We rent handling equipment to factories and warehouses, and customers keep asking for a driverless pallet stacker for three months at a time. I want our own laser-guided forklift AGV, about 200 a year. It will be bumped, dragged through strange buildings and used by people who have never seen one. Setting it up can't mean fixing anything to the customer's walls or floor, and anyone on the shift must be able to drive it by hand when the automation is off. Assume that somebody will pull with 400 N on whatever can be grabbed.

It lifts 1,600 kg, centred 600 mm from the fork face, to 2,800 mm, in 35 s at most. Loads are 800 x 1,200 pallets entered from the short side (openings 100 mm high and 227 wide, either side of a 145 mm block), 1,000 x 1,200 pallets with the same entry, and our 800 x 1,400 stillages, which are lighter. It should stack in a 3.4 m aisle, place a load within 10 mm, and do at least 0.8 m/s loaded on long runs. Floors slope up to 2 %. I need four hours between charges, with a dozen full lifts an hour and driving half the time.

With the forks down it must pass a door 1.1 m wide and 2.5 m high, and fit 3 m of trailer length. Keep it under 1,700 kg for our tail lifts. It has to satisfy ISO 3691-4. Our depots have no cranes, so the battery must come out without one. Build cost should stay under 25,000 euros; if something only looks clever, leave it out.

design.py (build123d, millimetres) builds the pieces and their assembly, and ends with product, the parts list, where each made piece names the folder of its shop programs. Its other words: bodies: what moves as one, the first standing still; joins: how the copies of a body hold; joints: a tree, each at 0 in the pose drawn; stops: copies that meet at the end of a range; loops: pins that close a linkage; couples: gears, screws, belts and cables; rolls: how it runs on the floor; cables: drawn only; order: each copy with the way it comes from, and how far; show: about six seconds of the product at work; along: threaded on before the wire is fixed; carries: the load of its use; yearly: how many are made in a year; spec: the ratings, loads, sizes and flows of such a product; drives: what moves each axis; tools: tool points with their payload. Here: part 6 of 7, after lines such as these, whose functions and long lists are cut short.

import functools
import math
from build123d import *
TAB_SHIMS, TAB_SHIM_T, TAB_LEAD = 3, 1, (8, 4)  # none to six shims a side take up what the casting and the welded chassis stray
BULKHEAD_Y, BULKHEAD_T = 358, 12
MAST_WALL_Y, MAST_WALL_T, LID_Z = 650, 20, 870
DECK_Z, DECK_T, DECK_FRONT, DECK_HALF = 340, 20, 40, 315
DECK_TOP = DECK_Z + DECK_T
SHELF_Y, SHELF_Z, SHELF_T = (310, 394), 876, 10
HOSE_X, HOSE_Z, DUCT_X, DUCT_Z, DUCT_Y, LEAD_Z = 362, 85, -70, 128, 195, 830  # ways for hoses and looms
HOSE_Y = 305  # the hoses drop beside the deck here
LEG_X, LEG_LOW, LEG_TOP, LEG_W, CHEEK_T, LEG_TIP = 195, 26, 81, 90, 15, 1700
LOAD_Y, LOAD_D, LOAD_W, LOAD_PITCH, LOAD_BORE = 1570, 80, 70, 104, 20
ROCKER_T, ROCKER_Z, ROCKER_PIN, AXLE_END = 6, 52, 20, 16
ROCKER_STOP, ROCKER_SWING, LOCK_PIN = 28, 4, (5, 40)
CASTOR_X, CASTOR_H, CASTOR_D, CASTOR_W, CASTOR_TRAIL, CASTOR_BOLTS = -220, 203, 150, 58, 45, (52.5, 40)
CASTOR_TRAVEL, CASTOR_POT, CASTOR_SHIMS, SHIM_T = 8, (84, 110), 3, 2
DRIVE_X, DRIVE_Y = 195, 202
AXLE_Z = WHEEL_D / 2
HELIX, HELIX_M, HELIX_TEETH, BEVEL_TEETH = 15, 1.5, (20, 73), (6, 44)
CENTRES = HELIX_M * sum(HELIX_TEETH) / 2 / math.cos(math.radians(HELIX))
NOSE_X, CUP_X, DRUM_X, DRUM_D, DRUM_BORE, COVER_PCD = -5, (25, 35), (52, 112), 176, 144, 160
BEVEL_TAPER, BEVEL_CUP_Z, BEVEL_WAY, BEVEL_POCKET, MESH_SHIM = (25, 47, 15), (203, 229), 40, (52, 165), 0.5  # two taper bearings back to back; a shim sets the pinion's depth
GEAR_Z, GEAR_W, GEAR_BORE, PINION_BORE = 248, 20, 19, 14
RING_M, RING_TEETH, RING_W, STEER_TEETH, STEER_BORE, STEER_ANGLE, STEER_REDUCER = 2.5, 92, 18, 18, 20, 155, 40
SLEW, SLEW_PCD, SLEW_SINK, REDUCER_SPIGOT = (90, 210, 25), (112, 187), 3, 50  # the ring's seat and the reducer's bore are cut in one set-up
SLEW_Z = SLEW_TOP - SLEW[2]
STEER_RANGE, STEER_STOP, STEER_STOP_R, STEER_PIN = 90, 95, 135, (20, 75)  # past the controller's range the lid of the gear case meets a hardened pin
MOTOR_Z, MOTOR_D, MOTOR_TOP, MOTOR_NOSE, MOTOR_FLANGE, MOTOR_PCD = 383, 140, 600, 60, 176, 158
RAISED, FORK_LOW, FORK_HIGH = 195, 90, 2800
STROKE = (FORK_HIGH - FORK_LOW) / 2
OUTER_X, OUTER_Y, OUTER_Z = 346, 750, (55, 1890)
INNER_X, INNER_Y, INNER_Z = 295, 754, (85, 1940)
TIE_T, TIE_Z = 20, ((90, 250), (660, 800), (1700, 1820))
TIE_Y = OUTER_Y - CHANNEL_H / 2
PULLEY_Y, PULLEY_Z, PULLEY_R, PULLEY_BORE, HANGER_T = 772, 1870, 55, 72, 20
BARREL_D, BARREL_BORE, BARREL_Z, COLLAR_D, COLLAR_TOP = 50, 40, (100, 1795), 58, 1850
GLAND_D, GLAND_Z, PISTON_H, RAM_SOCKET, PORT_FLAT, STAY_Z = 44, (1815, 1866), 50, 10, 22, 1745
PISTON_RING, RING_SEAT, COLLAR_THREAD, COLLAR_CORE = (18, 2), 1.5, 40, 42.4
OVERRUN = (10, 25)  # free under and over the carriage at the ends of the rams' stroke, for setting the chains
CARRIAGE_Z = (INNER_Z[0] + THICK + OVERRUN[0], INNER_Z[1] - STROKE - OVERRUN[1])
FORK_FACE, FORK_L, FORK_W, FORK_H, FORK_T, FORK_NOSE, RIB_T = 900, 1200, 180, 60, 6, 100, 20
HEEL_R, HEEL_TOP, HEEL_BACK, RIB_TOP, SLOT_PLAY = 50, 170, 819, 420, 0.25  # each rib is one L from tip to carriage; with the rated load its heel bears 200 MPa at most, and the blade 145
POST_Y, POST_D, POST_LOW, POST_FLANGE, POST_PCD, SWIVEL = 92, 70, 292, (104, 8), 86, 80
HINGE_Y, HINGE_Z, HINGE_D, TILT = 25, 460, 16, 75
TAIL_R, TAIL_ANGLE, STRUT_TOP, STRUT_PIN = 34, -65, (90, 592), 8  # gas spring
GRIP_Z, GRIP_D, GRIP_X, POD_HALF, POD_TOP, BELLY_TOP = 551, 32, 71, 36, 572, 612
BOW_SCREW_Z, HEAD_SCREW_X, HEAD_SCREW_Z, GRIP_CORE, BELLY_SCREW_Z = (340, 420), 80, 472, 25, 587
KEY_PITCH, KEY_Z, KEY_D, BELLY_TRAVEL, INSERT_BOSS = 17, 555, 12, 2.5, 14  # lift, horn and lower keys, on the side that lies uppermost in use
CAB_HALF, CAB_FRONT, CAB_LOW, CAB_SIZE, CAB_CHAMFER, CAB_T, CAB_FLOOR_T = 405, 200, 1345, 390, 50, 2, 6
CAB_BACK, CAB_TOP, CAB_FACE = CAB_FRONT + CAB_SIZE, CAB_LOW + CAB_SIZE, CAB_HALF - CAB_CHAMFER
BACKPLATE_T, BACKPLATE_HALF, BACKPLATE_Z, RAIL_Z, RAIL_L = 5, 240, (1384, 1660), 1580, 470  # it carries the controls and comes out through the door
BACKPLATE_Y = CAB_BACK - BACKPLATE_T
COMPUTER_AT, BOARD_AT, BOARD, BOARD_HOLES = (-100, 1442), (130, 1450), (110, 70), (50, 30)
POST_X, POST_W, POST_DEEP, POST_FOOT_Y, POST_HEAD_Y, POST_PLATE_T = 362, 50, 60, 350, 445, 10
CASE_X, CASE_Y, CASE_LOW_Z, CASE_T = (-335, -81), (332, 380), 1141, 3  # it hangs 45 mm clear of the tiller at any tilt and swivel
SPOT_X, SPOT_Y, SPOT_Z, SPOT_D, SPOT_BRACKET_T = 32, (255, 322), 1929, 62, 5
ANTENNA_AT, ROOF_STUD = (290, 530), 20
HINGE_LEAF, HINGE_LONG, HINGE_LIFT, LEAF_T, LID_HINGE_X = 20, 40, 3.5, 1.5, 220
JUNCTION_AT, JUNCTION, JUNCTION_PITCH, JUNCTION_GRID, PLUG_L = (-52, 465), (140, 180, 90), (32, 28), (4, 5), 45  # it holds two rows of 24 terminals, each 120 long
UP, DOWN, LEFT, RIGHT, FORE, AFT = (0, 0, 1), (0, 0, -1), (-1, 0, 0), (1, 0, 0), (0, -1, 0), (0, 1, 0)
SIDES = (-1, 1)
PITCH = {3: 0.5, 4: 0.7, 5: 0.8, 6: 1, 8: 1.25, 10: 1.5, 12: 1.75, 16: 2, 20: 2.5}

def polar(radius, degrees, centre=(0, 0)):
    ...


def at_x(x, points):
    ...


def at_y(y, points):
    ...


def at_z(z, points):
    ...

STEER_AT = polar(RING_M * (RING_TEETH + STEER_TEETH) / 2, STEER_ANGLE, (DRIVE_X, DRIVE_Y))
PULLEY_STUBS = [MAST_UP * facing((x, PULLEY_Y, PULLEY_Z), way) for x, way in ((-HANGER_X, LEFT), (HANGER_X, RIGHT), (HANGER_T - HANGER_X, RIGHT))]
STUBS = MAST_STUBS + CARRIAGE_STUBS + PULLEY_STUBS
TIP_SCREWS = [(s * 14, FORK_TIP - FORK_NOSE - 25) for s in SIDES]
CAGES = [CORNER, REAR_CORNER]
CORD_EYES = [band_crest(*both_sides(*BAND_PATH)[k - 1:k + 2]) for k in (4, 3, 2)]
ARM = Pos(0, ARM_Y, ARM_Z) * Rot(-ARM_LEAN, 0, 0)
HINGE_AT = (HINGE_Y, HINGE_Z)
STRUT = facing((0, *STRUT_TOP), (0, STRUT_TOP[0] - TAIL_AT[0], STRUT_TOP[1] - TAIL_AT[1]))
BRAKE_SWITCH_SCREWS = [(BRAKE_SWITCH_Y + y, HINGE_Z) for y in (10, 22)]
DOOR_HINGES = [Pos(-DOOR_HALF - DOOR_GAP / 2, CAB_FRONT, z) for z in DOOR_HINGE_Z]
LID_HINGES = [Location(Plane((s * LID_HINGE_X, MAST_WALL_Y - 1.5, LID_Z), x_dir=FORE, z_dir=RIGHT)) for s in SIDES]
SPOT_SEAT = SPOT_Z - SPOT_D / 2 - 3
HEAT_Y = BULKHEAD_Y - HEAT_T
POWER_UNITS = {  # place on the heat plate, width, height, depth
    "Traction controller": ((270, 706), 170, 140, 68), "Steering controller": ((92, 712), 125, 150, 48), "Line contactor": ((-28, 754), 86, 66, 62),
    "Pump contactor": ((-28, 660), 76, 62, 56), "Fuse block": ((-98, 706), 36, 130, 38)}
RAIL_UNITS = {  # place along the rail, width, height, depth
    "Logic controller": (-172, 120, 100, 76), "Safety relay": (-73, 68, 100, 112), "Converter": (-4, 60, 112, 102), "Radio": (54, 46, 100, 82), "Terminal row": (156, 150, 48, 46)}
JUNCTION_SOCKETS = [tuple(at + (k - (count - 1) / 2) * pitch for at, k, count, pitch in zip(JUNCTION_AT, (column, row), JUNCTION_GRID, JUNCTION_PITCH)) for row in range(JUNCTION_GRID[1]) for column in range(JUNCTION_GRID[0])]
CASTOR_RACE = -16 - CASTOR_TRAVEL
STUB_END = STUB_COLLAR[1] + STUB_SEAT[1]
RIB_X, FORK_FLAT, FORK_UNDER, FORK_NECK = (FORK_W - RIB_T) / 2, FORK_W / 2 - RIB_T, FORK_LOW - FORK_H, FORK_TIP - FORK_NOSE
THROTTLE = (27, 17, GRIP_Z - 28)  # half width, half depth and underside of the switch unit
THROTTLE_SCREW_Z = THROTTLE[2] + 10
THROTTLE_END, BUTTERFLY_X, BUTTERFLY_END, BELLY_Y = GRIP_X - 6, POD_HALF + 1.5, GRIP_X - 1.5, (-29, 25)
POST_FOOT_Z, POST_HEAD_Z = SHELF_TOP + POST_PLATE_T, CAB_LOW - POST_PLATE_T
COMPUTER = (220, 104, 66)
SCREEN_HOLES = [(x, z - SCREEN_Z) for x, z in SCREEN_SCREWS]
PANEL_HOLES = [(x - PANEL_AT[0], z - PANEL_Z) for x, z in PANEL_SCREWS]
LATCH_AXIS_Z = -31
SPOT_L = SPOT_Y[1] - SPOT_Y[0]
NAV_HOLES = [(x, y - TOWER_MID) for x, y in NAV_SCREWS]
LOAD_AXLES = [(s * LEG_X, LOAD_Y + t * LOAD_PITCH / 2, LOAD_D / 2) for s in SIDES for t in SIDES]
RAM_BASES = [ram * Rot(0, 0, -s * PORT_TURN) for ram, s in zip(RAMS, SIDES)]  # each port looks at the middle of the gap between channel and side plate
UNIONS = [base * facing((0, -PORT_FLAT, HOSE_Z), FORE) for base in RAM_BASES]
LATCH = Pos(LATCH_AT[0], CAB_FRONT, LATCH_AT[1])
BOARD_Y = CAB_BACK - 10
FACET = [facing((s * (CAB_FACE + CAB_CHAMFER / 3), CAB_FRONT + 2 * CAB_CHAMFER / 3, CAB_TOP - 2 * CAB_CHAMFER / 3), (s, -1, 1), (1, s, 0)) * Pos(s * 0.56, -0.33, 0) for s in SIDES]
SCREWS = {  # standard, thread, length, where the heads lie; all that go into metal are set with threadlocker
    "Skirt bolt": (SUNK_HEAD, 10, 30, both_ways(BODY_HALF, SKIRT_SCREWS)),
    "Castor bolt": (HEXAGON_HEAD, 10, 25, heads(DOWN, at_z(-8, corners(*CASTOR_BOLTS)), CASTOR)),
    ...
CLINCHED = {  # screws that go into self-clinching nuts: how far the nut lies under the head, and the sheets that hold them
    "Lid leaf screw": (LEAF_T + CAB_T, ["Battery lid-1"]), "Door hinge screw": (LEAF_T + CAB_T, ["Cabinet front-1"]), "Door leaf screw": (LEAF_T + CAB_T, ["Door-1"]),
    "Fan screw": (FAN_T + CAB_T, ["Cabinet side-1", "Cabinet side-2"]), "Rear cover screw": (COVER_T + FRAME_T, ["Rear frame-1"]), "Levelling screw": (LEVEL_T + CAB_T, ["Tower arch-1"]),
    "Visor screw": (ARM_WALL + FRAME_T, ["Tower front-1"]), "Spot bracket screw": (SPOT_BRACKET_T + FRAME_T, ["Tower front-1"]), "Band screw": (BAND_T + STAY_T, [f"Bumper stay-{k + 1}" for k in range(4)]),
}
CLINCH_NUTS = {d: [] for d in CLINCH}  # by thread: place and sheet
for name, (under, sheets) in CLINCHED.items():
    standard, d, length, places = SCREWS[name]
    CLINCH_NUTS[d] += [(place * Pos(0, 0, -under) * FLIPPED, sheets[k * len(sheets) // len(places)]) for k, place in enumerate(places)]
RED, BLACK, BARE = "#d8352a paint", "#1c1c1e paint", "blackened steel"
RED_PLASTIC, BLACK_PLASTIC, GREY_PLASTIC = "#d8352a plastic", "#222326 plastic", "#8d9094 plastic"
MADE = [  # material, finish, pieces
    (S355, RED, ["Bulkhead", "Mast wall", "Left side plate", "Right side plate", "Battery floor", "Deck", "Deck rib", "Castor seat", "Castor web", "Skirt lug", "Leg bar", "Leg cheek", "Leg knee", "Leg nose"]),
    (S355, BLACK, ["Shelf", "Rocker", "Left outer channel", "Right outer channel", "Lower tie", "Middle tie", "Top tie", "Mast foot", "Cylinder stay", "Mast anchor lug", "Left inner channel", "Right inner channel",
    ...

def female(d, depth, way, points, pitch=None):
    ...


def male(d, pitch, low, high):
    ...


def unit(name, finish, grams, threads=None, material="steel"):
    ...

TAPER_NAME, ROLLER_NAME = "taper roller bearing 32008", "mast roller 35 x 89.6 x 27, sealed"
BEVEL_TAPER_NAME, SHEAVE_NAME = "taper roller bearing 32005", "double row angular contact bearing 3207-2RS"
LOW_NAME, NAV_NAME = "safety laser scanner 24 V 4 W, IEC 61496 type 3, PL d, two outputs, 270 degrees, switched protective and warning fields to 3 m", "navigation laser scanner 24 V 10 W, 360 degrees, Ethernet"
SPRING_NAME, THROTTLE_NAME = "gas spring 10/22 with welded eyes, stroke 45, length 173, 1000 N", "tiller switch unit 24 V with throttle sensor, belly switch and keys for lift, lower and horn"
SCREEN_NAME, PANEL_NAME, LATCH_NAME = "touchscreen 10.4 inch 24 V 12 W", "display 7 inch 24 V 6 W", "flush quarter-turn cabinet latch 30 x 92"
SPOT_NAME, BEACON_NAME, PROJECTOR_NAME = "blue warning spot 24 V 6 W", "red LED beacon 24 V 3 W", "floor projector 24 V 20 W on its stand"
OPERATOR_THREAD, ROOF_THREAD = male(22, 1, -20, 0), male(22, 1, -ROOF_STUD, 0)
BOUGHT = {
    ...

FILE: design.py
    "Bleed screw": unit("bleed screw M6 with cone seat", "zinc steel", 4, male(6, PITCH[6], -7, 2)), "Vent filter": unit("sintered vent filter M5", "brass", 3, male(5, PITCH[5], -5, 0), "brass"),
    "Roller inner ring": unit(ROLLER_NAME, "steel", 250), "Roller outer ring": unit(ROLLER_NAME, "steel", 780),
    "Pulley inner ring": unit(SHEAVE_NAME, "steel", 150), "Pulley outer ring": unit(SHEAVE_NAME, "steel", 290),
    "Tip sensor": unit("photoelectric safety sensor 24 V, two outputs, 0.5 m", BLACK_PLASTIC, 50, female(4, 8, DOWN, [(x, 0, 0) for x, y in TIP_SCREWS]), "PA6"),
    "Swivel stop pin": {"bought": "ISO2338 20x45"}, "Catch pin": {"bought": "ISO2338 16x22"}, "Upper spring pin": {"bought": "ISO2338 8x70"}, "Lower spring pin": {"bought": "ISO2338 8x45"},
    "Post bearing inner ring": {"bought": "BEARING 6005"}, "Post bearing outer ring": {"bought": "BEARING 6005"},
    "Angle sensor": unit("contactless angle sensor 5 V, two channels", BLACK_PLASTIC, 70, material="PA6"),
    "Brake switch": unit("flat inductive proximity sensor 24 V, 4 mm range", BLACK_PLASTIC, 10, female(3, 9, RIGHT, at_x(0, BRAKE_SWITCH_SCREWS)), "PA6"),
    "Hinge bush": unit("flanged bush 16 x 18 x 10", "bronze", 7, material="phosphor bronze"),
    "Gas spring tube": unit(SPRING_NAME, BLACK, 170), "Gas spring rod": unit(SPRING_NAME, "chrome", 90),
    "Throttle unit": unit(THROTTLE_NAME, BLACK_PLASTIC, 130, female(4, 8, FORE, [(0, THROTTLE[1], THROTTLE_SCREW_Z)]), "PA6"),
    "Belly plunger": unit(THROTTLE_NAME, BLACK_PLASTIC, 5, female(4, 12, FORE, [(0, 6, BELLY_SCREW_Z)]), "PA6"),
    "Throttle shaft": unit(THROTTLE_NAME, "steel", 70, female(3, 8, UP, [(0, 0, -THROTTLE_END)]) + female(3, 8, DOWN, [(0, 0, THROTTLE_END)])),
    "Mounting rail": unit("top-hat rail EN 60715 35 x 7.5, 470 long", "zinc steel", 160),
    "Logic controller": unit("logic controller 24 V 10 W, CAN and Ethernet", GREY_PLASTIC, 480, material="PC"), "Safety relay": unit("programmable two-channel safety relay 24 V with 28 inputs, speed monitor, field switching, muting and four contacts of 6 A", "yellow plastic", 480, material="PC"),
    "Converter": unit("isolated converter 24 V to 24 V 240 W", "aluminium", 750, material="aluminium"), "Radio": unit("wireless client 24 V 5 W", "#2a4f8f paint", 420, material="aluminium"),
    "Terminal row": unit("row of 24 fused terminals 24 V 10 A", GREY_PLASTIC, 320, material="PA6"), "Computer": unit("fanless navigation computer 24 V 35 W", "aluminium", 2100, material="aluminium"),
    "Standoff": {"bought": "STANDOFF M3x10"}, "Hood insert": {"bought": "INSERT M6x10"}, "Cover insert": {"bought": "INSERT M6x10"},
    "Touchscreen": unit(SCREEN_NAME, BLACK_PLASTIC, 1500, female(4, 7, FORE, at_y(0, SCREEN_HOLES)), "ABS"), "Touchscreen glass": unit(SCREEN_NAME, "#cfdcff plastic", 160, material="glass"),
    "Small display": unit(PANEL_NAME, GREY_PLASTIC, 620, female(4, 7, FORE, at_y(0, PANEL_HOLES)), "ABS"), "Small display glass": unit(PANEL_NAME, "#4b4f50 plastic", 65, material="glass"),
    "Latch body": unit(LATCH_NAME, "chrome", 130, material="zinc"), "Latch cam": unit(LATCH_NAME, "chrome", 40, material="zinc"),
    "Stop button": unit("emergency stop button 22 mm 24 V, 2 NC", "#8e1616 plastic", 40, OPERATOR_THREAD, "PA6"), "Mode selector": unit("selector switch 22 mm 24 V", BLACK_PLASTIC, 25, OPERATOR_THREAD, "PA6"),
    "Reset button": unit("push button 22 mm 24 V, yellow", "#e6c95a plastic", 20, OPERATOR_THREAD, "PA6"), "Start button": unit("push button 22 mm 24 V, green", "#1d8a62 plastic", 20, OPERATOR_THREAD, "PA6"),
    "Sounder": unit("sounder 22 mm 24 V", BLACK_PLASTIC, 30, OPERATOR_THREAD, "PA6"),
    "Panel nut": unit("panel nut M22x1", BLACK_PLASTIC, 3, female(22, 6, DOWN, [(0, 0, 0)], 1), "PA6"),
    "Filter fan": unit("filter fan 24 V 3 W, 80 mm", BLACK_PLASTIC, 190, material="ABS"),
    "Spot lamp": unit(SPOT_NAME, BLACK, 260, female(6, 13, AFT, [(0, SPOT_SEAT - SPOT_Z, SPOT_L / 2)]), "aluminium"), "Spot lens": unit(SPOT_NAME, "#4f63ff plastic", 25, material="PC"),
    "Navigation scanner": unit(NAV_NAME, "#30343c paint", 1100, female(5, 9, UP, at_z(0, NAV_HOLES)), "aluminium"), "Navigation head": unit(NAV_NAME, BLACK_PLASTIC, 400, material="PC"),
    "Beacon base": unit(BEACON_NAME, "#d9d9d6 plastic", 190, ROOF_THREAD, "ABS"), "Beacon lens": unit(BEACON_NAME, "#a3121a plastic", 110, material="PC"),
    "Signal lamp": unit("green signal lamp 24 V 2 W, clear dome", "#dfe6ee plastic", 90, ROOF_THREAD, "PC"), "Antenna": unit("dome antenna 2.4 and 5 GHz with coaxial lead", BLACK_PLASTIC, 70, ROOF_THREAD, "ASA"),
    "Projector base": unit(PROJECTOR_NAME, "#d9d9d6 paint", 520, ROOF_THREAD, "aluminium"), "Projector barrel": unit(PROJECTOR_NAME, "aluminium", 680, material="aluminium"),
}
PLANNED_THREADS = {  # where two made pieces screw together
    "Gland": male(GLAND_D, 1.5, GLAND_Z[0] - COLLAR_TOP, -4),
    "Cylinder collar": female(GLAND_D, COLLAR_THREAD, DOWN, [(0, 0, COLLAR_TOP - BARREL_Z[1])], 1.5),
}
PIECES = {name: {"folder": name.lower().replace(" ", "_"), "material": material, "finish": finish} for material, finish, names in MADE for name in names}
for name, threads in PLANNED_THREADS.items():
    PIECES[name]["threads"] = threads
PIECES |= BOUGHT | {name: {"bought": f"{standard} M{d}x{length}"} for name, (standard, d, length, places) in SCREWS.items()}


def some(name, *numbers):
    return [f"{name}-{k}" for k in numbers]


def one(*names):
    return [f"{name}-1" for name in names]


def two(*names):
    return [copy for name in names for copy in some(name, 1, 2)]


def every(*names):
    return [f"{name}-{k + 1}" for name in names for k in range(len(SCREWS[name][3]))]


def nuts_in(sheet):
    return {f"Clinch nut M{d}-{k}": place for d, nuts in CLINCH_NUTS.items() for k, (place, host) in enumerate(nuts, 1) if host == sheet}


def on_stubs(*numbers):
    """The stub axles of these numbers, with all that stands still on them."""
    rings = [f"Roller inner ring-{k}" if k <= 8 else f"Pulley inner ring-{k - 8}" for k in numbers]
    return some("Stub axle", *numbers) + some("Thrust pad", *numbers) + some("Pad screw", *numbers) + rings


BODIES = {
    "chassis": one("Bulkhead"),
    "drive unit": one("Gear case", "Case lid", "Case cover", "Cover O-ring", "Shaft seal", "Filler plug", "Motor O-ring", "Ring gear", "Slewing inner ring", "Motor adaptor", "Traction motor", "Brake body", "Motor encoder")
    + two("Case dowel", "Taper cup", "Bevel cup", "Oil plug") + every("Case cover screw", "Case lid screw", "Ring gear screw", "Adaptor screw", "Motor screw", "Brake screw", "Encoder screw"),
    "drive wheel": one("Wheel shaft", "Wheel key", "Wheel centre", "Wheel tyre", "Crown wheel", "Crown washer", "Cone spacer", "Crown shim") + two("Taper cone") + every("Wheel bolt", "Crown bolt"),
    "bevel shaft": one("Bevel pinion", "Bevel spacer", "Mesh shim", "Helical wheel", "End washer", "End bolt") + two("Bevel cone"),
    "rotor": one("Traction rotor", "Motor pinion", "Brake disc") + ["Magnet screw-2"],
    "steering shaft": one("Steering shaft", "Steering pinion") + ["End washer-2", "End bolt-2"],
    "castor plunger": one("Castor plunger"),
    "castor fork": one("Castor fork"),
    "castor wheel": one("Castor wheel"),
    "left rocker": some("Rocker", 1, 2) + some("Roller axle", 1, 2),
    "right rocker": some("Rocker", 3, 4) + some("Roller axle", 3, 4),
    **{f"load roller {k}": some("Load roller", k) for k in range(1, 5)},
    "inner mast": one("Left inner channel", "Right inner channel", "Inner tie", "Mast head") + two("Mast ear", "Pulley hanger", "Ram socket", "Ram", "Piston", "Piston seal", "Piston O-ring", "Seal washer", "Stop tube") + on_stubs(1, 2, 3, 4, 9, 10, 11) + every("Mast head screw", "Piston screw"),
    "carriage": one("Carriage plate", "Wire arm") + two("Carriage cheek", "Carriage anchor lug", "Fork", "Tip sensor", "Chain anchor") + some("Fork rib", 1, 2, 3, 4) + some("Anchor nut", 5, 6, 7, 8) + on_stubs(5, 6, 7, 8) + every("Tip sensor screw"),
    **{f"roller {k}": some("Roller outer ring", k) for k in range(1, 9)},
    **{f"pulley {k}": some("Pulley", k) + some("Pulley outer ring", k) for k in range(1, 4)},
    "tiller swivel": one("Tiller spindle", "Post spacer", "Swivel disc", "Brake switch", "Tiller foot", "Hinge pin", "Upper spring pin") + two("Post bearing inner ring", "Swivel cheek", "Catch pin") + ["End washer-3", "Magnet screw-1"]
    + every("Disc screw", "Brake switch screw", "Foot cover screw"),
    "tiller": one("Spine", "Lower arm cover", "Upper arm cover", "Arm back", "Bow", "Tiller head", "Head back", "Throttle unit", "Lower spring pin", "Tiller head sleeve")
    + two("Knuckle", "Hinge bush", "Arm nut", "Upper cover sleeve", "Head back sleeve") + some("Cover insert", *range(1, 8))
    + every("Head back screw", "Arm screw", "Lower cover screw", "Upper cover screw", "Bow screw", "Tiller head screw", "Throttle screw"),
    "belly button": one("Belly plunger", "Belly button", "Belly button screw"),
    "spring tube": one("Gas spring tube"),
    "spring rod": one("Gas spring rod"),
    "throttle": one("Throttle shaft") + two("Butterfly", "Butterfly screw"),
    "door": one("Door", "Screen surround", "Touchscreen", "Touchscreen glass", "Latch body") + two("Moving leaf", "Latch stud", "Latch nut") + every("Screen screw", "Door leaf screw") + list(nuts_in("Door-1")),
    "latch": one("Latch cam"),
    "battery lid": one("Battery lid") + some("Moving leaf", 3, 4) + every("Lid leaf screw") + list(nuts_in("Battery lid-1")),
}


def joined(how, host, others):
    return [[copy, host, how] for copy in others]


def paired(how, names, hosts):
    return [[a, b, how] for a, b in zip(names, hosts)]


OUTER_CHANNELS, INNER_CHANNELS, SIDE_PLATES = one("Left outer channel", "Right outer channel"), one("Left inner channel", "Right inner channel"), one("Left side plate", "Right side plate")
JOINS = [  # "press" on an insert: it is sunk in hot
    *joined("weld", "Bulkhead-1", SIDE_PLATES + one("Battery floor", "Deck", "Deck rib", "Shelf") + two("Leg bar") + some("Leg cheek", 1, 2, 3, 4)),
    *joined("weld", "Mast wall-1", SIDE_PLATES + one("Battery floor") + two("Leg bar") + some("Leg cheek", 1, 2, 3, 4)),
    *joined("weld", "Battery floor-1", SIDE_PLATES), *joined("weld", "Deck-1", one("Deck rib") + two("Castor web")), *joined("weld", "Castor seat-1", two("Castor web")),
    *paired("weld", some("Skirt lug", 1, 3, 2, 4), 2 * SIDE_PLATES),
    *joined("weld", "Mast wall-1", two("Leg knee")), *paired("weld", two("Leg knee"), two("Leg bar")),
    *(join for name in ("Leg bar", "Leg nose") for join in paired("weld", some("Leg cheek", 1, 2, 3, 4), some(name, 1, 1, 2, 2))),
    *paired("press", 2 * two("Lock pin"), some("Leg cheek", 1, 4) + two("Rocker pin")),
    *paired("press", some("Roller axle", 1, 2, 3, 4), some("Rocker", 1, 1, 3, 3)),
    ["Hole plug-1", "Skirt-1", "press"], *joined("weld", "Box lid-1", one("Box wall", "Box back")), ["Box wall-1", "Box back-1", "weld"], *paired("weld", two("Cage shelf", "Cage roof"), 2 * two("Scanner cage")),
    *joined("glue", "Hood-1", one("Instrument pod") + some("Hood block", 1, 2, 3, 4)), *paired("press", some("Hood insert", 1, 2, 3, 4), some("Hood block", 1, 2, 3, 4)),
    *joined("press", "Gear case-1", two("Case dowel", "Taper cup", "Bevel cup") + one("Shaft seal")), *joined("press", "Wheel shaft-1", two("Taper cone") + one("Crown wheel")),
    ["Motor pinion-1", "Traction rotor-1", "press"], *joined("press", "Bevel pinion-1", two("Bevel cone")), *joined("press", "Deck-1", two("Steering stop pin")),
    *(join for channel in OUTER_CHANNELS for join in joined("weld", channel, one("Lower tie", "Middle tie", "Top tie"))),
    *paired("weld", two("Mast foot", "Cylinder stay"), 2 * OUTER_CHANNELS), *joined("weld", "Middle tie-1", two("Mast anchor lug")), ["Cage bracket-1", "Right outer channel-1", "weld"],
    *paired("weld", two("Cylinder base", "Cylinder collar"), 2 * two("Cylinder barrel")), *paired("press", two("Wiper", "Ram bush"), 2 * two("Gland")), *paired("rests", two("Stop tube"), two("Piston")),
    *joined("weld", "Inner tie-1", INNER_CHANNELS), *paired("weld", two("Mast ear"), INNER_CHANNELS), *joined("weld", "Mast head-1", two("Pulley hanger", "Ram socket")),
    *paired("weld", some("Stub axle", *range(1, 12)), [INNER_CHANNELS[k] for k in (0, 0, 1, 1)] + some("Carriage cheek", 1, 1, 2, 2) + some("Pulley hanger", 1, 2, 1)),
    *paired("press", some("Pulley outer ring", 1, 2, 3), some("Pulley", 1, 2, 3)),
    *joined("weld", "Carriage plate-1", two("Carriage cheek", "Carriage anchor lug", "Fork") + one("Wire arm") + some("Fork rib", 1, 2, 3, 4)), *paired("weld", some("Fork rib", 1, 2, 3, 4), some("Fork", 1, 1, 2, 2)),
    *paired("weld", two("Carriage anchor lug"), two("Carriage cheek")),
    ["Swivel stop pin-1", "Deck-1", "press"], *joined("press", "Tiller post-1", two("Post bearing outer ring")), *joined("press", "Tiller spindle-1", two("Post bearing inner ring")),
    *joined("weld", "Swivel disc-1", two("Swivel cheek")), *paired("press", two("Catch pin"), two("Swivel cheek")), *paired("press", two("Hinge bush"), two("Knuckle")),
    *joined("press", "Hinge pin-1", two("Swivel cheek")), *joined("press", "Upper spring pin-1", two("Swivel cheek")), *joined("press", "Lower spring pin-1", two("Knuckle")),
    *paired("press", some("Cover insert", *range(1, 8)), some("Lower arm cover", 1, 1) + some("Upper arm cover", 1, 1) + some("Tiller head", 1, 1, 1)),
    *paired("weld", two("Post foot", "Post cap", "Post gusset"), 3 * two("Cabinet post")), *paired("weld", two("Post gusset"), two("Post cap")),
    *joined("weld", "Cabinet front-1", two("Cabinet side", "Cabinet corner") + one("Cabinet floor", "Rear frame", "Door stop", "Tower arch", "Tower front", "Tower back", "Tower duct")),
    *joined("weld", "Cabinet floor-1", two("Cabinet side") + one("Rear frame")), *joined("weld", "Rear frame-1", two("Cabinet side")), *paired("weld", two("Cabinet corner"), two("Cabinet side")),
    *joined("weld", "Tower arch-1", one("Tower front", "Tower back")), ["Display cap-1", "Display case-1", "weld"],
    *joined("snap", "Mounting rail-1", one(*RAIL_UNITS)), *joined("press", "Backplate-1", some("Standoff", 1, 2, 3, 4)), *joined("press", "Door-1", two("Latch stud")),
    *([f"Clinch nut M{d}-{k}", sheet, "press"] for d, nuts in CLINCH_NUTS.items() for k, (place, sheet) in enumerate(nuts, 1)),
]


def joint(name, kind, on, moves, at, axis, **more):
    return {"name": name, "type": kind, "on": on, "moves": moves, "at": list(at), "axis": list(axis), **more}


CARRIAGE_RANGE = [-RAISED - OVERRUN[0], STROKE - RAISED + OVERRUN[1]]
STRUT_WAY = tuple(STRUT.z_axis.direction)
JOINTS = [
    joint("steer", "hinge", "chassis", "drive unit", (DRIVE_X, DRIVE_Y, SLEW_Z + SLEW[2] / 2), UP, range=[-STEER_RANGE, STEER_RANGE]),
    joint("steering motor", "hinge", "chassis", "steering shaft", (*STEER_AT, DECK_TOP), UP),

    joint("traction", "hinge", "drive unit", "drive wheel", (DRIVE_X + sum(CUP_X) / 2, DRIVE_Y, AXLE_Z), RIGHT),
    joint("bevel shaft", "hinge", "drive unit", "bevel shaft", (DRIVE_X + CENTRES, DRIVE_Y, sum(BEVEL_CUP_Z) / 2), UP),
    joint("traction motor", "hinge", "drive unit", "rotor", (DRIVE_X, DRIVE_Y, MOTOR_Z), UP),
    joint("castor spring", "slide", "chassis", "castor plunger", (CASTOR_X, DRIVE_Y, CASTOR_H), UP, range=[0, CASTOR_TRAVEL], holds_by=one("Castor plate", "Castor plunger")),  # its spring is inside the pot
    joint("castor swivel", "hinge", "castor plunger", "castor fork", (CASTOR_X, DRIVE_Y, CASTOR_H + CASTOR_RACE - 4), UP),
    joint("castor wheel", "hinge", "castor fork", "castor wheel", (CASTOR_X, DRIVE_Y + CASTOR_TRAIL, CASTOR_D / 2), RIGHT),
    # The floor's bumps tip the rockers, and both rollers stay on it; the legs rise instead of a roller sinking
    *(joint(f"{side} rocker", "hinge", "chassis", f"{side} rocker", (s * LEG_X, LOAD_Y, ROCKER_Z), RIGHT, range=[-ROCKER_SWING, ROCKER_SWING], holds_by="load") for side, s in zip(("left", "right"), SIDES)),
    *(joint(f"load roller {k}", "hinge", "left rocker" if k < 3 else "right rocker", f"load roller {k}", at, RIGHT) for k, at in enumerate(LOAD_AXLES, 1)),
    joint("mast", "slide", "chassis", "inner mast", (0, OUTER_Y, OUTER_Z[1]), UP, range=[-RAISED, STROKE - RAISED]),
    joint("carriage", "slide", "inner mast", "carriage", (0, INNER_Y, CARRIAGE_Z[1] + 2 * RAISED), UP, range=CARRIAGE_RANGE),
    *(joint(f"roller {k}", "hinge", "inner mast" if k < 5 else "carriage", f"roller {k}", (stub * Pos(0, 0, STUB_END / 2)).position, RIGHT) for k, stub in enumerate(STUBS[:8], 1)),
    *(joint(f"pulley {k}", "hinge", "inner mast", f"pulley {k}", (stub * Pos(0, 0, STUB_END / 2)).position, RIGHT) for k, stub in enumerate(PULLEY_STUBS, 1)),
    joint("tiller swivel", "hinge", "chassis", "tiller swivel", (0, POST_Y, DECK_Z), UP, range=[-SWIVEL, SWIVEL], holds_by="hand"),
    joint("tiller", "hinge", "tiller swivel", "tiller", (0, *HINGE_AT), RIGHT, range=[0, TILT], holds_by="hand"),  # let go, the gas spring raises it: 40 N m against 30 of its weight
    joint("spring eye", "hinge", "tiller swivel", "spring tube", (0, *STRUT_TOP), RIGHT),
    joint("spring stroke", "slide", "spring tube", "spring rod", (STRUT * Pos(0, 0, -70)).position, STRUT_WAY, range=[0, 45]),
    joint("throttle", "hinge", "tiller", "throttle", (ARM * Pos(0, 0, GRIP_Z)).position, RIGHT, range=[-35, 35], holds_by="hand"),  # its stops and centring spring are inside the switch unit
    joint("belly button", "slide", "tiller", "belly button", (ARM * Pos(0, 0, POD_TOP - 6)).position, ARM.z_axis.direction, range=[-BELLY_TRAVEL, 0], holds_by="hand"),  # and so are this one's
    joint("door", "hinge", "chassis", "door", (DOOR_HINGES[0] * Pos(0, -HINGE_LIFT, 0)).position, DOWN, range=[0, 90], after={"latch": 90}, holds_by=one("Fixed leaf", "Moving leaf")),
    joint("latch", "hinge", "door", "latch", (LATCH * Pos(0, 0, LATCH_AXIS_Z)).position, AFT, range=[0, 90], holds_by="hand"),
    joint("battery lid", "hinge", "chassis", "battery lid", (LID_HINGES[0] * Pos(0, -HINGE_LIFT, 0)).position, LEFT, range=[0, 90], holds_by=["Fixed leaf-3", "Moving leaf-3"]),
]
STOPS = [
    {"joint": "mast", "at": -RAISED, "between": ["Mast ear-1", "Left outer channel-1"]}, {"joint": "mast", "at": STROKE - RAISED, "between": ["Stop tube-1", "Gland-1"]},
    {"joint": "carriage", "at": CARRIAGE_RANGE[0], "between": ["Carriage cheek-1", "Inner tie-1"]}, {"joint": "carriage", "at": CARRIAGE_RANGE[1], "between": ["Carriage cheek-1", "Mast head-1"]},
    *({"joint": f"{side} rocker", "at": s * ROCKER_SWING, "between": [f"Rocker-{k}", f"Rocker stop pin-{k}"]} for side, k in (("left", 1), ("right", 3)) for s in SIDES),
    *({"joint": "tiller swivel", "at": s * SWIVEL, "between": ["Swivel disc-1", "Swivel stop pin-1"]} for s in SIDES),
    *({"joint": "tiller", "at": at, "between": ["Knuckle-1", "Catch pin-1"]} for at in (0, TILT)),
    {"joint": "door", "at": 0, "between": ["Door-1", "Door stop-1"]}, {"joint": "door", "at": 90, "between": ["Door-1", "Fixed leaf-1"]},
    {"joint": "battery lid", "at": 0, "between": ["Battery lid-1", "Left side plate-1"]}, {"joint": "battery lid", "at": 90, "between": ["Battery lid-1", "Fixed leaf-3"]},
]
COUPLES = [
    {"follows": "steering motor", "drive": "steer", "ratio": -RING_TEETH / STEER_TEETH, "between": ["Steering pinion-1", "Ring gear-1"]},
    {"follows": "bevel shaft", "drive": "traction", "ratio": -BEVEL_TEETH[1] / BEVEL_TEETH[0], "between": ["Bevel pinion-1", "Crown wheel-1"], "unit": True},
    {"follows": "traction motor", "drive": "bevel shaft", "ratio": -HELIX_TEETH[1] / HELIX_TEETH[0], "between": ["Motor pinion-1", "Helical wheel-1"]},
    {"follows": "carriage", "drive": "mast", "ratio": 1, "cable": True},  # two leaf chains over the pulleys
]


def put(names, way, travel, **more):
    return {"put": [names] if isinstance(names, str) else names, "from": [round(v, 4) for v in way], "travel": travel, **more}


def outward(names, travel):
    """A left and a right copy, each from its own side."""
    return [put(name, (s, 0, 0), travel) for name, s in zip(names, SIDES)]


def screwed(name, *numbers, beyond=2):
    """The steps that drive these screws, those that point the same way at once."""
    standard, d, length, places = SCREWS[name]
    ways = {}
    for k in numbers or range(1, len(places) + 1):
        ways.setdefault(tuple(round(v, 4) + 0.0 for v in places[k - 1].z_axis.direction), []).append(f"{name}-{k}")
    return [put(names, way, length + beyond) for way, names in ways.items()]


def group(name, first, *steps):
    return {"group": name, "steps": [{"put": [first] if isinstance(first, str) else first}, *steps]}


def clinched(sheet):
    """A sheet with its nuts pressed in."""
    nuts = nuts_in(sheet)
    return group(sheet.lower(), sheet, put(list(nuts), next(iter(nuts.values())).z_axis.direction, 4))


def rollers_on(*numbers):
    ways = {k: tuple(STUBS[k - 1].z_axis.direction) for k in numbers}
    steps = [put(f"Stub axle-{k}", way, 12) for k, way in ways.items()]
    for k, way in ways.items():
        rings = [f"Roller inner ring-{k}", f"Roller outer ring-{k}"] if k <= 8 else f"@sheave {k - 8}"
        if k > 8:
            steps.append(group(f"sheave {k - 8}", f"Pulley-{k - 8}", put([f"Pulley inner ring-{k - 8}", f"Pulley outer ring-{k - 8}"], way, 35)))
        steps += [put(rings, way, 36), put(f"Thrust pad-{k}", way, 8), *screwed("Pad screw", k)]
    return steps


def tandem(side, k):
    return [group(f"{side} tandem", f"Rocker-{k}", put(some("Roller axle", k, k + 1), RIGHT, 10), put(some("Load roller", k, k + 1), RIGHT, 90), put(f"Rocker-{k + 1}", RIGHT, 10)), put(f"@{side} tandem", UP, 90)]


def cylinder(k):
    return [group(f"rod {k}", f"Piston-{k}", put(f"Piston seal-{k}", DOWN, 20), put(f"Seal washer-{k}", DOWN, 10), put(f"Piston O-ring-{k}", UP, 15), put(f"Ram-{k}", UP, 15), *screwed("Piston screw", k), put(f"Stop tube-{k}", UP, 1750)),
            group(f"gland {k}", f"Gland-{k}", put(f"Ram bush-{k}", UP, 40), put(f"Wiper-{k}", UP, 10)),
            group(f"cylinder {k}", f"Cylinder base-{k}", put(f"Cylinder barrel-{k}", UP, 12), put(f"Cylinder collar-{k}", UP, 12), put(f"@rod {k}", UP, 1550), put(f"@gland {k}", UP, 350)),
            put(f"@cylinder {k}", UP, 1750), *screwed("Cylinder screw", k), put(f"Hose union-{k}", UNIONS[k - 1].z_axis.direction, 12),
            put(f"Bleed screw-{k}", RAM_BASES[k - 1].y_axis.direction, 14), put(f"Vent filter-{k}", AFT, 8)]


def scanner_in_cage(k):
    way = tuple(-CAGES[k - 1].y_axis.direction)
    return [group(f"cage {k}", f"Scanner cage-{k}", put(f"Cage shelf-{k}", way, 130), put(f"Cage roof-{k}", UP, 10)), put(f"@cage {k}", way, 20), *screwed("Cage screw", *range(4 * k - 3, 4 * k + 1)),
            put([f"Low scanner base-{k}", f"Low scanner head-{k}"], way, 100), *screwed("Low scanner screw", 2 * k - 1, 2 * k)]


ALONG_ARM, BEFORE_ARM, BEHIND_ARM = (tuple(way) for way in (ARM.z_axis.direction, -ARM.y_axis.direction, ARM.y_axis.direction))
HELIX_LEAD = math.pi * HELIX_M * HELIX_TEETH[0] / math.sin(math.radians(HELIX))
ORDER = [
    # The chassis is welded up
    {"put": one("Bulkhead")}, put(two("Leg bar"), AFT, 20), put(some("Leg cheek", 1, 2, 3, 4), AFT, 20), put(two("Leg nose"), AFT, 30), put("Battery floor-1", UP, 20), put("Mast wall-1", UP, 160), put(two("Leg knee"), UP, 20),
    group("deck", "Deck-1", put("Deck rib-1", DOWN, 20), put(two("Castor web"), DOWN, 20), put("Castor seat-1", DOWN, 20)),  # the seats of the drive unit are milled once this is welded
    put("@deck", FORE, 20), *outward(SIDE_PLATES, 20), put(some("Skirt lug", 1, 2, 3, 4), FORE, 50), put("Shelf-1", UP, 20),
    # Wheels that only carry
    *tandem("left", 1), *tandem("right", 3), *outward(two("Rocker pin"), 120), put(two("Lock pin"), UP, 55), *outward(some("Rocker stop pin", 1, 2), 25), *outward(some("Rocker stop pin", 3, 4), 25),
    put(one("Castor plate", "Castor plunger", "Castor fork", "Castor wheel"), DOWN, 130), *(step for k in range(CASTOR_SHIMS) for step in outward(some("Castor shim", 2 * k + 1, 2 * k + 2), 40)), *screwed("Castor bolt"),
    # Power electrics
    put(one("Duct grommet") + two("Hose grommet"), FORE, 20), put("Lead grommet-1", AFT, 20), put("Deck grommet-1", UP, 30), put("Junction box-1", FORE, 10), *screwed("Junction box screw"),
    put("Disconnect switch-1", DOWN, 40), *screwed("Disconnect screw"), put("Disconnect knob-1", UP, 20),
    group("power panel", "Heat plate-1", put(one(*POWER_UNITS), FORE, 20), *screwed("Controller screw")), put("@power panel", FORE, 200), *screwed("Heat plate screw", beyond=80),
    # Steering and drive; the lid of the gear case is bedded in flange sealant
    put(two("Steering stop pin"), UP, 80), put(one("Steering motor", "Steering shaft"), UP, 80), *screwed("Reducer screw"), put("Steering pinion-1", DOWN, 30), put("End washer-2", DOWN, 8), *screwed("End bolt", 2),
    group("pinion shaft", "Bevel pinion-1", put("Mesh shim-1", UP, 85), put("Bevel cone-1", UP, 85)),
    group("cover", "Case cover-1", put("Cover O-ring-1", LEFT, 10), put("Oil plug-1", RIGHT, 10)),
    group("gearbox", "Gear case-1", {"put": ["Bevel cup-1"], "path": [[0, 0, -24], [70, 0, 0]]}, {"put": ["@pinion shaft"], "path": [[0, 0, -19], [4, 0, 0], [0, 0, -80], [70, 0, 0]]},
          put("Bevel spacer-1", UP, 85), put(["Bevel cup-2", "Bevel cone-2"], UP, 60), put("Helical wheel-1", UP, 50), put("End washer-1", UP, 20), *screwed("End bolt", 1),
          put(["Taper cup-1", "Taper cone-1"], LEFT, 35), put("Shaft seal-1", LEFT, 12), put("Wheel shaft-1", LEFT, 110), put("Cone spacer-1", RIGHT, 95), put(["Taper cup-2", "Taper cone-2"], RIGHT, 85), put("Crown shim-1", RIGHT, 65),
          {"put": one("Wheel key"), "path": [[0, 10, 0], [60, 0, 0]]}, put("Crown wheel-1", RIGHT, 65), put("Crown washer-1", RIGHT, 20), *screwed("Crown bolt"), put("@cover", RIGHT, 12), *screwed("Case cover screw"),
          put(two("Case dowel"), UP, 15), put("Case lid-1", UP, 15), *screwed("Case lid screw"), put("Oil plug-2", RIGHT, 10), put("Filler plug-1", UP, 10),
          put("Ring gear-1", UP, 10), put(one("Slewing inner ring", "Slewing outer ring"), UP, 10), *screwed("Ring gear screw"),
          put(one("Wheel centre", "Wheel tyre"), LEFT, 75), *screwed("Wheel bolt")),
    put("@gearbox", DOWN, 300), *screwed("Slewing ring screw"), put("Motor adaptor-1", UP, 30), *screwed("Adaptor screw"),
    group("motor", one("Traction motor", "Traction rotor"), put("Motor pinion-1", DOWN, 25), put(one("Brake body", "Brake disc"), UP, 50), *screwed("Brake screw"),
          put("Motor O-ring-1", DOWN, 45), put("Magnet screw-2", UP, 22), put("Motor encoder-1", UP, 10), *screwed("Encoder screw")),
    {"put": ["@motor"], "path": [[0, 0, GEAR_W + 1], [0, 0, 120]], "lead": HELIX_LEAD, "at": [DRIVE_X, DRIVE_Y, GEAR_Z]}, *screwed("Motor screw"),
    # Pump unit
    group("pump unit", one("Valve block", "Pump motor"), put("Oil tank-1", DOWN, 30), *screwed("Tank screw", beyond=30)), put("@pump unit", FORE, 380), *screwed("Pump screw", beyond=80),
    put("Battery socket-1", AFT, 60), *screwed("Socket screw", beyond=80),
    # The mast is built lying beside the truck
    group("inner mast", "Inner tie-1", *outward(INNER_CHANNELS, 50), *outward(two("Mast ear"), 10), *rollers_on(1, 2, 3, 4)),
    group("carriage", "Carriage plate-1", put(two("Carriage cheek") + one("Wire arm"), FORE, 20), put(two("Carriage anchor lug"), FORE, 20), put(two("Fork"), DOWN, 60), put(some("Fork rib", 1, 2, 3, 4), DOWN, 400), *rollers_on(5, 6, 7, 8),
          put(two("Tip sensor"), DOWN, 30), *screwed("Tip sensor screw"), put(some("Anchor nut", 5, 7), UP, 10), put(two("Chain anchor"), UP, 80), put(some("Anchor nut", 6, 8), DOWN, 30)),
    group("mast head", "Mast head-1", put(two("Pulley hanger", "Ram socket"), DOWN, 10), *rollers_on(9, 10, 11)),
    group("mast", "Lower tie-1", put(OUTER_CHANNELS, AFT, 10), put(one("Middle tie", "Top tie"), FORE, 10), put(two("Mast foot"), DOWN, 10), *outward(two("Cylinder stay"), 10), put(two("Mast anchor lug"), AFT, 10),
          put("Cage bracket-1", AFT, 100), put("Height encoder-1", AFT, 10), *screwed("Reel screw"), put("Mast switch-1", UP, 10), *screwed("Mast switch screw"),
          put(some("Anchor nut", 1, 3), UP, 10), put(two("Standing chain"), UP, 70), put(some("Anchor nut", 2, 4), DOWN, 30),
          *cylinder(1), *cylinder(2), put("@inner mast", UP, 1600), put("@carriage", UP, 1700), put("@mast head", UP, 140), *screwed("Mast head screw"), put("Mast guard-1", FORE, 10),
          put(some("Guard clamp", 1, 2, 3, 4), FORE, 10), *screwed("Guard screw")),
    {"put": ["@mast"], "path": [[0, 60, 0], [0, 0, 900]]}, *screwed("Mast screw", beyond=80), put("Mast grommet-1", AFT, 140),  # the hoses are screwed on now, through the side plates' notches
    # Tiller foot
    group("post", "Tiller post-1", put(["Post bearing inner ring-1", "Post bearing outer ring-1"], DOWN, 15), put("Post spacer-1", UP, 70), put(["Post bearing inner ring-2", "Post bearing outer ring-2"], UP, 15),
          put("Tiller spindle-1", UP, 85), put("End washer-3", DOWN, 8), put("Magnet screw-1", DOWN, 22), put("Angle sensor-1", DOWN, 15), *screwed("Angle sensor screw")),
    put("Swivel stop pin-1", UP, 25), put("@post", UP, 115), *screwed("Post screw"),
    group("swivel", "Swivel disc-1", put(two("Swivel cheek"), UP, 10), put("Brake switch-1", AFT, 40), *screwed("Brake switch screw")), put("@swivel", UP, 15), *screwed("Disc screw"),
    group("knuckle", one("Gas spring tube", "Gas spring rod"), put("Lower spring pin-1", RIGHT, 45), *outward(two("Knuckle"), 12), *outward(two("Hinge bush"), 12)), put("@knuckle", FORE, 120),
    put("Hinge pin-1", RIGHT, 80), put("Upper spring pin-1", RIGHT, 80), *outward(two("Catch pin"), 26), {"put": one("Tiller foot"), "path": [[0, 0, 250]]}, *screwed("Foot cover screw"),
    # Skirt, hood and tiller arm
    put("Skirt-1", FORE, 240), *(put(some("Skirt shim", 2 * k + 1, 2 * k + 2), AFT, 45) for k in range(TAB_SHIMS)), *screwed("Skirt bolt"), put("Hole plug-1", FORE, 15),
    group("hood", "Hood-1", put("Instrument pod-1", AFT, 70), put(some("Hood block", 1, 2, 3, 4), AFT, 50), put(some("Hood insert", 1, 2), LEFT, 12), put(some("Hood insert", 3, 4), RIGHT, 12),
          put(one("Key switch", "Battery gauge"), FORE, 50), put(["Panel nut-6", "Gauge nut-1"], AFT, 45)),
    put("@hood", FORE, 350), *screwed("Hood screw"),
    group("throttle", one("Throttle unit", "Throttle shaft", "Belly plunger"), *outward(two("Butterfly"), 30), *screwed("Butterfly screw")),
    group("lower cover", "Lower arm cover-1", put(some("Cover insert", 1, 2), BEHIND_ARM, 55)), group("upper cover", "Upper arm cover-1", put(some("Cover insert", 3, 4), BEHIND_ARM, 25)),
    group("head", "Tiller head-1", put(some("Cover insert", 5, 6, 7), BEHIND_ARM, 30)),
    group("arm", "Spine-1", put("@lower cover", BEFORE_ARM, 50), *screwed("Lower cover screw"), put("@upper cover", BEFORE_ARM, 20), put("Arm back-1", BEHIND_ARM, 30), put(two("Upper cover sleeve"), BEHIND_ARM, 10), *screwed("Upper cover screw"),
          put("Bow-1", BEFORE_ARM, 50), *screwed("Bow screw", beyond=30), put("@head", BEFORE_ARM, 40), put("@throttle", BEHIND_ARM, 70),
          put("Head back-1", BEHIND_ARM, 40), put(one("Tiller head sleeve") + two("Head back sleeve"), BEHIND_ARM, 22),
          *screwed("Tiller head screw"), *screwed("Head back screw"), *screwed("Throttle screw"), put("Belly button-1", ALONG_ARM, 30), *screwed("Belly button screw")),
    put("@arm", BEFORE_ARM, 100), *screwed("Arm screw"), put(two("Arm nut"), LEFT, 25),
    # Battery
    put(one("Battery tray", "Battery cells"), LEFT, 800), *outward(two("Battery chock"), 30), *screwed("Chock screw", 1, 2), *screwed("Chock screw", 3, 4),
    clinched("Battery lid-1"), put("@battery lid-1", UP, 100), put(some("Fixed leaf", 3, 4) + some("Moving leaf", 3, 4), UP, 10), *screwed("Lid hinge screw"), *screwed("Lid leaf screw"),
    # The cabinet is wired on the bench
    *(group(f"upright {k}", f"Cabinet post-{k}", put(f"Post foot-{k}", DOWN, 10), put(f"Post cap-{k}", UP, 10), put(f"Post gusset-{k}", (s, 0, 0), 10)) for k, s in zip((1, 2), SIDES)),
    group("controls", "Backplate-1", put(some("Standoff", 1, 2, 3, 4), AFT, 12), put("Mounting rail-1", FORE, 10), *screwed("Rail screw"), put(one(*RAIL_UNITS), FORE, 10), put("Computer-1", FORE, 10), *screwed("Computer screw"),
          put("Signal board-1", FORE, 10), *screwed("Board screw"), put("Rear cover-1", AFT, 10), *screwed("Backplate screw")),
    group("door", "Door-1", put(list(nuts_in("Door-1")), AFT, 4), put(two("Latch stud"), FORE, 12), put("Screen surround-1", FORE, 10), put(one("Touchscreen", "Touchscreen glass"), FORE, 50), *screwed("Screen screw")),
    group("scanner", "Levelling plate-1", put(one("Navigation scanner", "Navigation head"), UP, 10), *screwed("Scanner screw")),
    group("spots", "Spot bracket-1", *(put([f"Spot lamp-{k}", f"Spot lens-{k}"], UP, 10) for k in (1, 2)), *screwed("Spot screw")),
    group("display", "Display case-1", put("Display cap-1", UP, 10), put(one("Small display", "Small display glass"), FORE, 50), *screwed("Panel screw")),
    *(clinched(sheet) for sheet in two("Cabinet side") + one("Tower arch", "Tower front", "Rear frame")),
    group("cabinet", "Cabinet front-1", put(list(nuts_in("Cabinet front-1")), AFT, 4), put("Door stop-1", AFT, 10), *outward(two("@cabinet side"), 20),
          *(put(f"Cabinet corner-{k}", facet.z_axis.direction, 10) for k, facet in enumerate(FACET, 1)),
          put("Tower duct-1", UP, 10), put("@tower arch-1", UP, 10), put("@tower front-1", FORE, 10), put("Tower back-1", AFT, 10),
          put("Cabinet floor-1", DOWN, 15), put("@rear frame-1", AFT, 10),  # the welded shell is powder coated now
          put(one("Beacon base", "Beacon lens"), UP, 25), put("Signal lamp-1", UP, 25), put(one("Projector base", "Projector barrel"), UP, 25), put("Antenna-1", UP, 25),
          {"put": some("Panel nut", 7, 8, 9, 10), "path": [[0, 0, -80], [0, 320, 0]]},
          put(one("Stop button", "Mode selector", "Reset button", "Start button"), FORE, 50),
          *({"put": some("Panel nut", k, k + 1), "path": [[0, 120, 0], [-s * 200, 0, 0], [0, 320, 0]]} for k, s in zip((1, 3), SIDES)),
          put("Sounder-1", DOWN, 50), put("Panel nut-5", UP, 45), put("Floor grommet-1", DOWN, 12), *outward(two("Filter fan"), 40), *screwed("Fan screw"),
          put("@door", FORE, 60), put(some("Fixed leaf", 1, 2) + some("Moving leaf", 1, 2), FORE, 10), *screwed("Door hinge screw"), *screwed("Door leaf screw"),
          put(one("Latch body", "Latch cam"), AFT, 400), put(two("Latch nut"), AFT, 400), put("@controls", AFT, 125), *screwed("Rear cover screw"), put("Grommet-2", FORE, 10), put("Visor-1", FORE, 20), *screwed("Visor screw"), put("@spots", FORE, 70), *screwed("Spot bracket screw"),
          put("@scanner", UP, 10), *screwed("Levelling screw"), put("@upright 1", DOWN, 10), put("@upright 2", DOWN, 10), {"put": some("Post cap screw", 1, 4), "path": [[0, 0, -40], [0, -200, 0]]},
          *screwed("Post cap screw", 2, 3, 5, 6), put(two("Post grommet"), UP, 22), put("@display", DOWN, 10), *screwed("Display case screw", beyond=CAB_LOW - CASE_LOW_Z)),
    put("@cabinet", UP, 60), *screwed("Post foot bolt", 1, 2), *screwed("Post foot bolt", 3, 4),
    # Bumper and low scanners. The band is a spring, rolled tighter than it sits, that keeps its three cords taut: a touch bends it, its cords go slack and the switches open; it is drawn stiff
    group("switch box", "Box lid-1", put("Box wall-1", DOWN, 10), put("Box back-1", DOWN, 60), put("Grommet-1", LEFT, 10)), put("@switch box", FORE, 20), *screwed("Box screw"), {"put": one("Skirt grommet"), "path": [[0, -40, 0], [0, 0, -60]]},
    put(some("Bumper switch", 1, 2, 3), DOWN, 55), *screwed("Bumper switch screw"),
    *scanner_in_cage(1), *scanner_in_cage(2),
    *(clinched(sheet) for sheet in CLINCHED["Band screw"][1]), put(some("@bumper stay", 1, 2), LEFT, 10), put(some("@bumper stay", 3, 4), RIGHT, 10), *screwed("Stay screw"),
    group("band", "Bumper band-1", *(put(f"Cord eye-{k}", -eye.z_axis.direction, 10) for k, eye in enumerate(CORD_EYES, 1)), *screwed("Cord eye screw")), put("@band", FORE, 1200), *screwed("Band screw"),
]

# Supply rails
#   Power, 24 V from the battery, two wires isolated from the frame: 320 A connector, 400 A disconnect switch, 250 A fuse, 400 A line contactor, on 50 mm2 cable (285 A).
#     Driving takes 106 A; lifting while driving 266 A for 27 s at most, and 410 A for 5 s at peak. Branches after the line contactor: traction and pump, a 200 A fuse and 35 mm2 each; steering, a 40 A fuse.
#   Logic, 24 V: 10 A fuse ahead of the line contactor and the key switch's first pole, a lead to each motor controller; 2 A. It wakes them and precharges their capacitors, and no stop takes it away.
#     Once the safety relay is reset, the traction controller closes the line contactor.
#   Control, 24 V: 15 A fuse and the key switch's second pole, with the minus stud, up the left post to the isolated converter (240 W) and the row of fused terminals; 10 A. The computer and the signal board have a lead each from there.
#   Safe, 24 V: its own 6 A fuse, a lead to the junction box, up the relay's loom in the right post, through two of its 6 A contacts in series and down again to the five coils; 4 A.
#   Sensors, 5 V: from the two motor controllers' logic supply; 0.2 A.
# Drivers, inputs and their cables
#   Traction motor (80 A, 200 A peak): traction controller, three cables of 16 mm2 in a loop over the steering axis. Motor encoder: its encoder input.
#   Steering motor with absolute encoder (16 A, 40 A peak): steering controller, one hybrid cable. Tiller angle sensor, tiller switch unit (throttle, belly, lift, lower, horn) and brake switch: its inputs, a lead each.
#   Pump motor (160 A): pump contactor, 35 mm2. Height encoder: CAN of the steering controller; by it the lift slows and ends before the rams meet their stops.
#   Brake, line contactor, pump contactor, blocking valve and lowering valve: a lead each from the junction box. Each coil takes its plus from the safe rail; the traction controller only switches its minus.
#   Both controllers: a lead each from the junction box, with CAN, safe torque off, the coils' minus wires, and the second channels of the motor encoder and the brake switch.
#   Inputs of the safety relay: stop button, reset, mode selector and the logic controller's docking signal, a lead each; through its loom the bumper switches, both low scanners, the mast switch,
#     the fork tip sensors (over the third pulley), both contactors' mirror contacts and the wheel's speed and direction. The sensors take their 24 V from the fused terminals, through the other loom.
#   A stop takes the safe rail away: both contactors open, both valves shut, the brake drops and both controllers lose torque, whatever the controllers do.
#   The relay allows 1.0 m/s only body first, with both outputs of the mast switch on and the scanners' fields free; a lost signal reads as raised forks. Otherwise it allows 0.3 m/s, and stops the truck if it is faster.
#     From 1.0 m/s the laden truck stops in 0.6 m, response included, and the protective fields reach 1.0 m past it; the warning fields, 3 m, slow it first. The two scanners see the front and both flanks.
#     From 0.3 m/s it stops in 85 mm, within the bumper's 195. In manual mode the scanners are muted, the tiller's brake switch enables the drives, and the relay allows 0.5 m/s, or 0.3 with raised forks: 175 mm.
#   The tip sensors count only while the truck drives forks first by itself, so it can always lower and back off. The docking signal mutes them for the last 0.8 m into a place, at 0.1 m/s; the relay counts that way itself.
#   Start: input of the logic controller. Navigation scanner, radio (with its antenna on the roof) and both displays: computer.
#   Spots, beacon, signal lamp, projector, sounder and fans: signal board, a lead each; eight outputs of the logic controller work it through one lead.
#   The three looms end in keyed plugs under the hood, so the cabinet comes off wired.
# Each lead is drawn as one cable with all its cores; the looms run in corrugated conduit, and their ties and clips are left out
PLUS, MINUS, LEAD, MOTOR_LEAD = "red rubber", "black rubber", "black rubber", "orange rubber"


def cable(d, finish, *way):
    """way: points, each alone or with its direction; a body's name puts the points after it on that body."""
    body, stops = "chassis", []
    for item in way:
        if isinstance(item, str):
            body = item
        else:
            stops.append((body, *(item if len(item) == 2 else (item, None))))
    through = []
    for k, (body, point, direction) in enumerate(stops):
        before, here, after = (Vector(stops[min(max(i, 0), len(stops) - 1)][1]) for i in (k - 1, k, k + 1))
        heading = Vector(direction) if direction else sum((step.normalized() for step in (here - before, after - here) if step.length), Vector())
        through.append([body, [round(v, 1) for v in point], [round(v, 3) for v in heading.normalized()]])
    return {"d": d, "finish": finish, "through": through}


def over_pulley(x, radius):
    z = PULLEY_Z + RAISED
    return ["inner mast", ((x, PULLEY_Y - radius, z), UP), ((x, PULLEY_Y, z + radius), AFT), ((x, PULLEY_Y + radius, z), DOWN), "carriage"]


def terminal(name, k):
    """The end of a power unit's stud, counted from the left or from below."""
    (x, z), width, height, depth = POWER_UNITS[name]
    if width < 60:
        return x, HEAT_Y - depth, z + (k - 0.5) * 50
    return x + (k - (2 if min(width, height) > 100 else 0.5)) * 22, HEAT_Y - depth, z + height / 2 - (16 if width >= height else 29)


def plug(name, along):
    """A socket in the underside of a power unit."""
    (x, z), width, height, depth = POWER_UNITS[name]
    return x + along, HEAT_Y - 22, z - height / 2 + (2 if width >= height else 15)


def under(name, along=0):
    """A terminal in the underside of a unit on the rail."""
    x, width, height, depth = RAIL_UNITS[name]
    return x + along, BACKPLATE_Y - depth + 26, RAIL_Z - height / 2


def above(name, along=0):
    x, y, z = under(name, along)
    return x, y, 2 * RAIL_Z - z


def on_board(k):
    return (BOARD_AT[0] - 35 + 10 * k, BOARD_Y - 12, BOARD_AT[1] + 24), AFT


def on_computer(k):
    return (COMPUTER_AT[0] + 22 * (k - 2), BACKPLATE_Y - COMPUTER[2], COMPUTER_AT[1] + COMPUTER[1] / 2 - 16), AFT


def backward(way):
    return [(item[0], tuple(-v for v in item[1])) if len(item) == 2 else item for item in reversed(way)]


def through_deck(k):
    """Up through one of ten places in the deck's grommet."""
    x, y = polar(13, 45 * k, (DUCT_X, DUCT_Y)) if k < 8 else polar(4, 180 * k, (DUCT_X, DUCT_Y))
    return [((x, y, DECK_Z - 15), UP), ((x, y, DECK_TOP + 8), UP)]


def from_below(name, along):
    """Over the steering motor, and up into a socket of a controller."""
    x, y, z = plug(name, along)
    return [(x - 14, y - 30, z - 40), ((x, y, z - 8), UP), ((x, y, z), UP)]


def to_steering_controller(k):
    return [(12 + 2 * k, 204, 540), (18 + 3 * k, 250, 606), *from_below("Steering controller", 12 * k - 54)]


def to_junction_box(k, side):
    """Into a straight plug in its lid, from below (-1) or from above (1)."""
    (x, z), y = JUNCTION_SOCKETS[k], BULKHEAD_Y - JUNCTION[2]
    return [(x, y - PLUG_L - 22, z + side * 20), ((x, y - PLUG_L, z), AFT), ((x, y, z), AFT)]


def over_junction_box(k):
    """Over its top, and down into one of the upper sockets."""
    return [(JUNCTION_SOCKETS[k][0] + 8, 232, 592), *to_junction_box(k, 1)]


def on_fuse_block(side, up):
    (x, z), width, height, depth = POWER_UNITS["Fuse block"]
    return x + side * (width / 2 - 2), HEAT_Y - 18, z + up


def up_post(s, aside=0):
    lean, x = (0, POST_HEAD_Y - POST_FOOT_Y, POST_HEAD_Z - POST_FOOT_Z), s * POST_X + aside
    return [((x, POST_FOOT_Y - 8, SHELF_Z), UP), ((x, POST_FOOT_Y + 5, POST_FOOT_Z + 45), lean), ((x, POST_HEAD_Y, CAB_LOW), UP), (x - s * 25, POST_HEAD_Y + 10, CAB_LOW + 75)]


def point_of(place, *local):
    return tuple((place * Pos(*local)).position)


def down_roof(x, y):
    return [((x, y, CAB_TOP), DOWN), ((x, y, CAB_TOP - ROOF_STUD - 10), DOWN)]


def under_battery(k):
    """From the mast to the motor bay, through one of five places in the ducts."""
    x, z = polar(8, 72 * k, (DUCT_X, DUCT_Z))
    return [((x, TIE_Y + 4, z), FORE), ((x, BULKHEAD_Y - 8, z), FORE), (x, DUCT_Y + 55, DUCT_Z + 80)]


def off_lower_tie(k):
    """From the lower tie's upper edge down behind it."""
    return [(DUCT_X - 20 + 6 * k, TIE_Y + 14, TIE_Z[0][1] - 6), ((DUCT_X - 4 + 2 * k, TIE_Y + 24, DUCT_Z + 40), DOWN), *under_battery(k)]


def hose(s):
    """A compact DN6 hose for 400 bar, with nuts 17 across flats; it bends to 45 mm, and lies at 55 or more."""
    union = UNIONS[s > 0]
    inward = tuple(-union.z_axis.direction)
    return [((s * HOSE_X, HOSE_Y + 8, DECK_TOP), DOWN), ((s * HOSE_X, HOSE_Y - 7, HOSE_Z + 60), DOWN), ((s * HOSE_X, BULKHEAD_Y, HOSE_Z), AFT), ((s * (HOSE_X - 4), MAST_WALL_Y - 20, HOSE_Z), AFT), (point_of(union, 0, 0, 24), inward)]


def to_fork_tip(s):
    """Down before the heel, and along the corner between the inner rib and the deck."""
    x, z = s * (LEG_X - FORK_FLAT + 3.5), FORK_LOW - FORK_T - 3.5 + 2 * RAISED
    return [((x, HEEL_BACK - 14, z + 45), DOWN), ((x, HEEL_BACK + 10, z), AFT), ((x, FORK_NECK - 130, z), AFT), ((s * LEG_X, TIP_SCREWS[0][1] - 16, z - 7.5), AFT)]
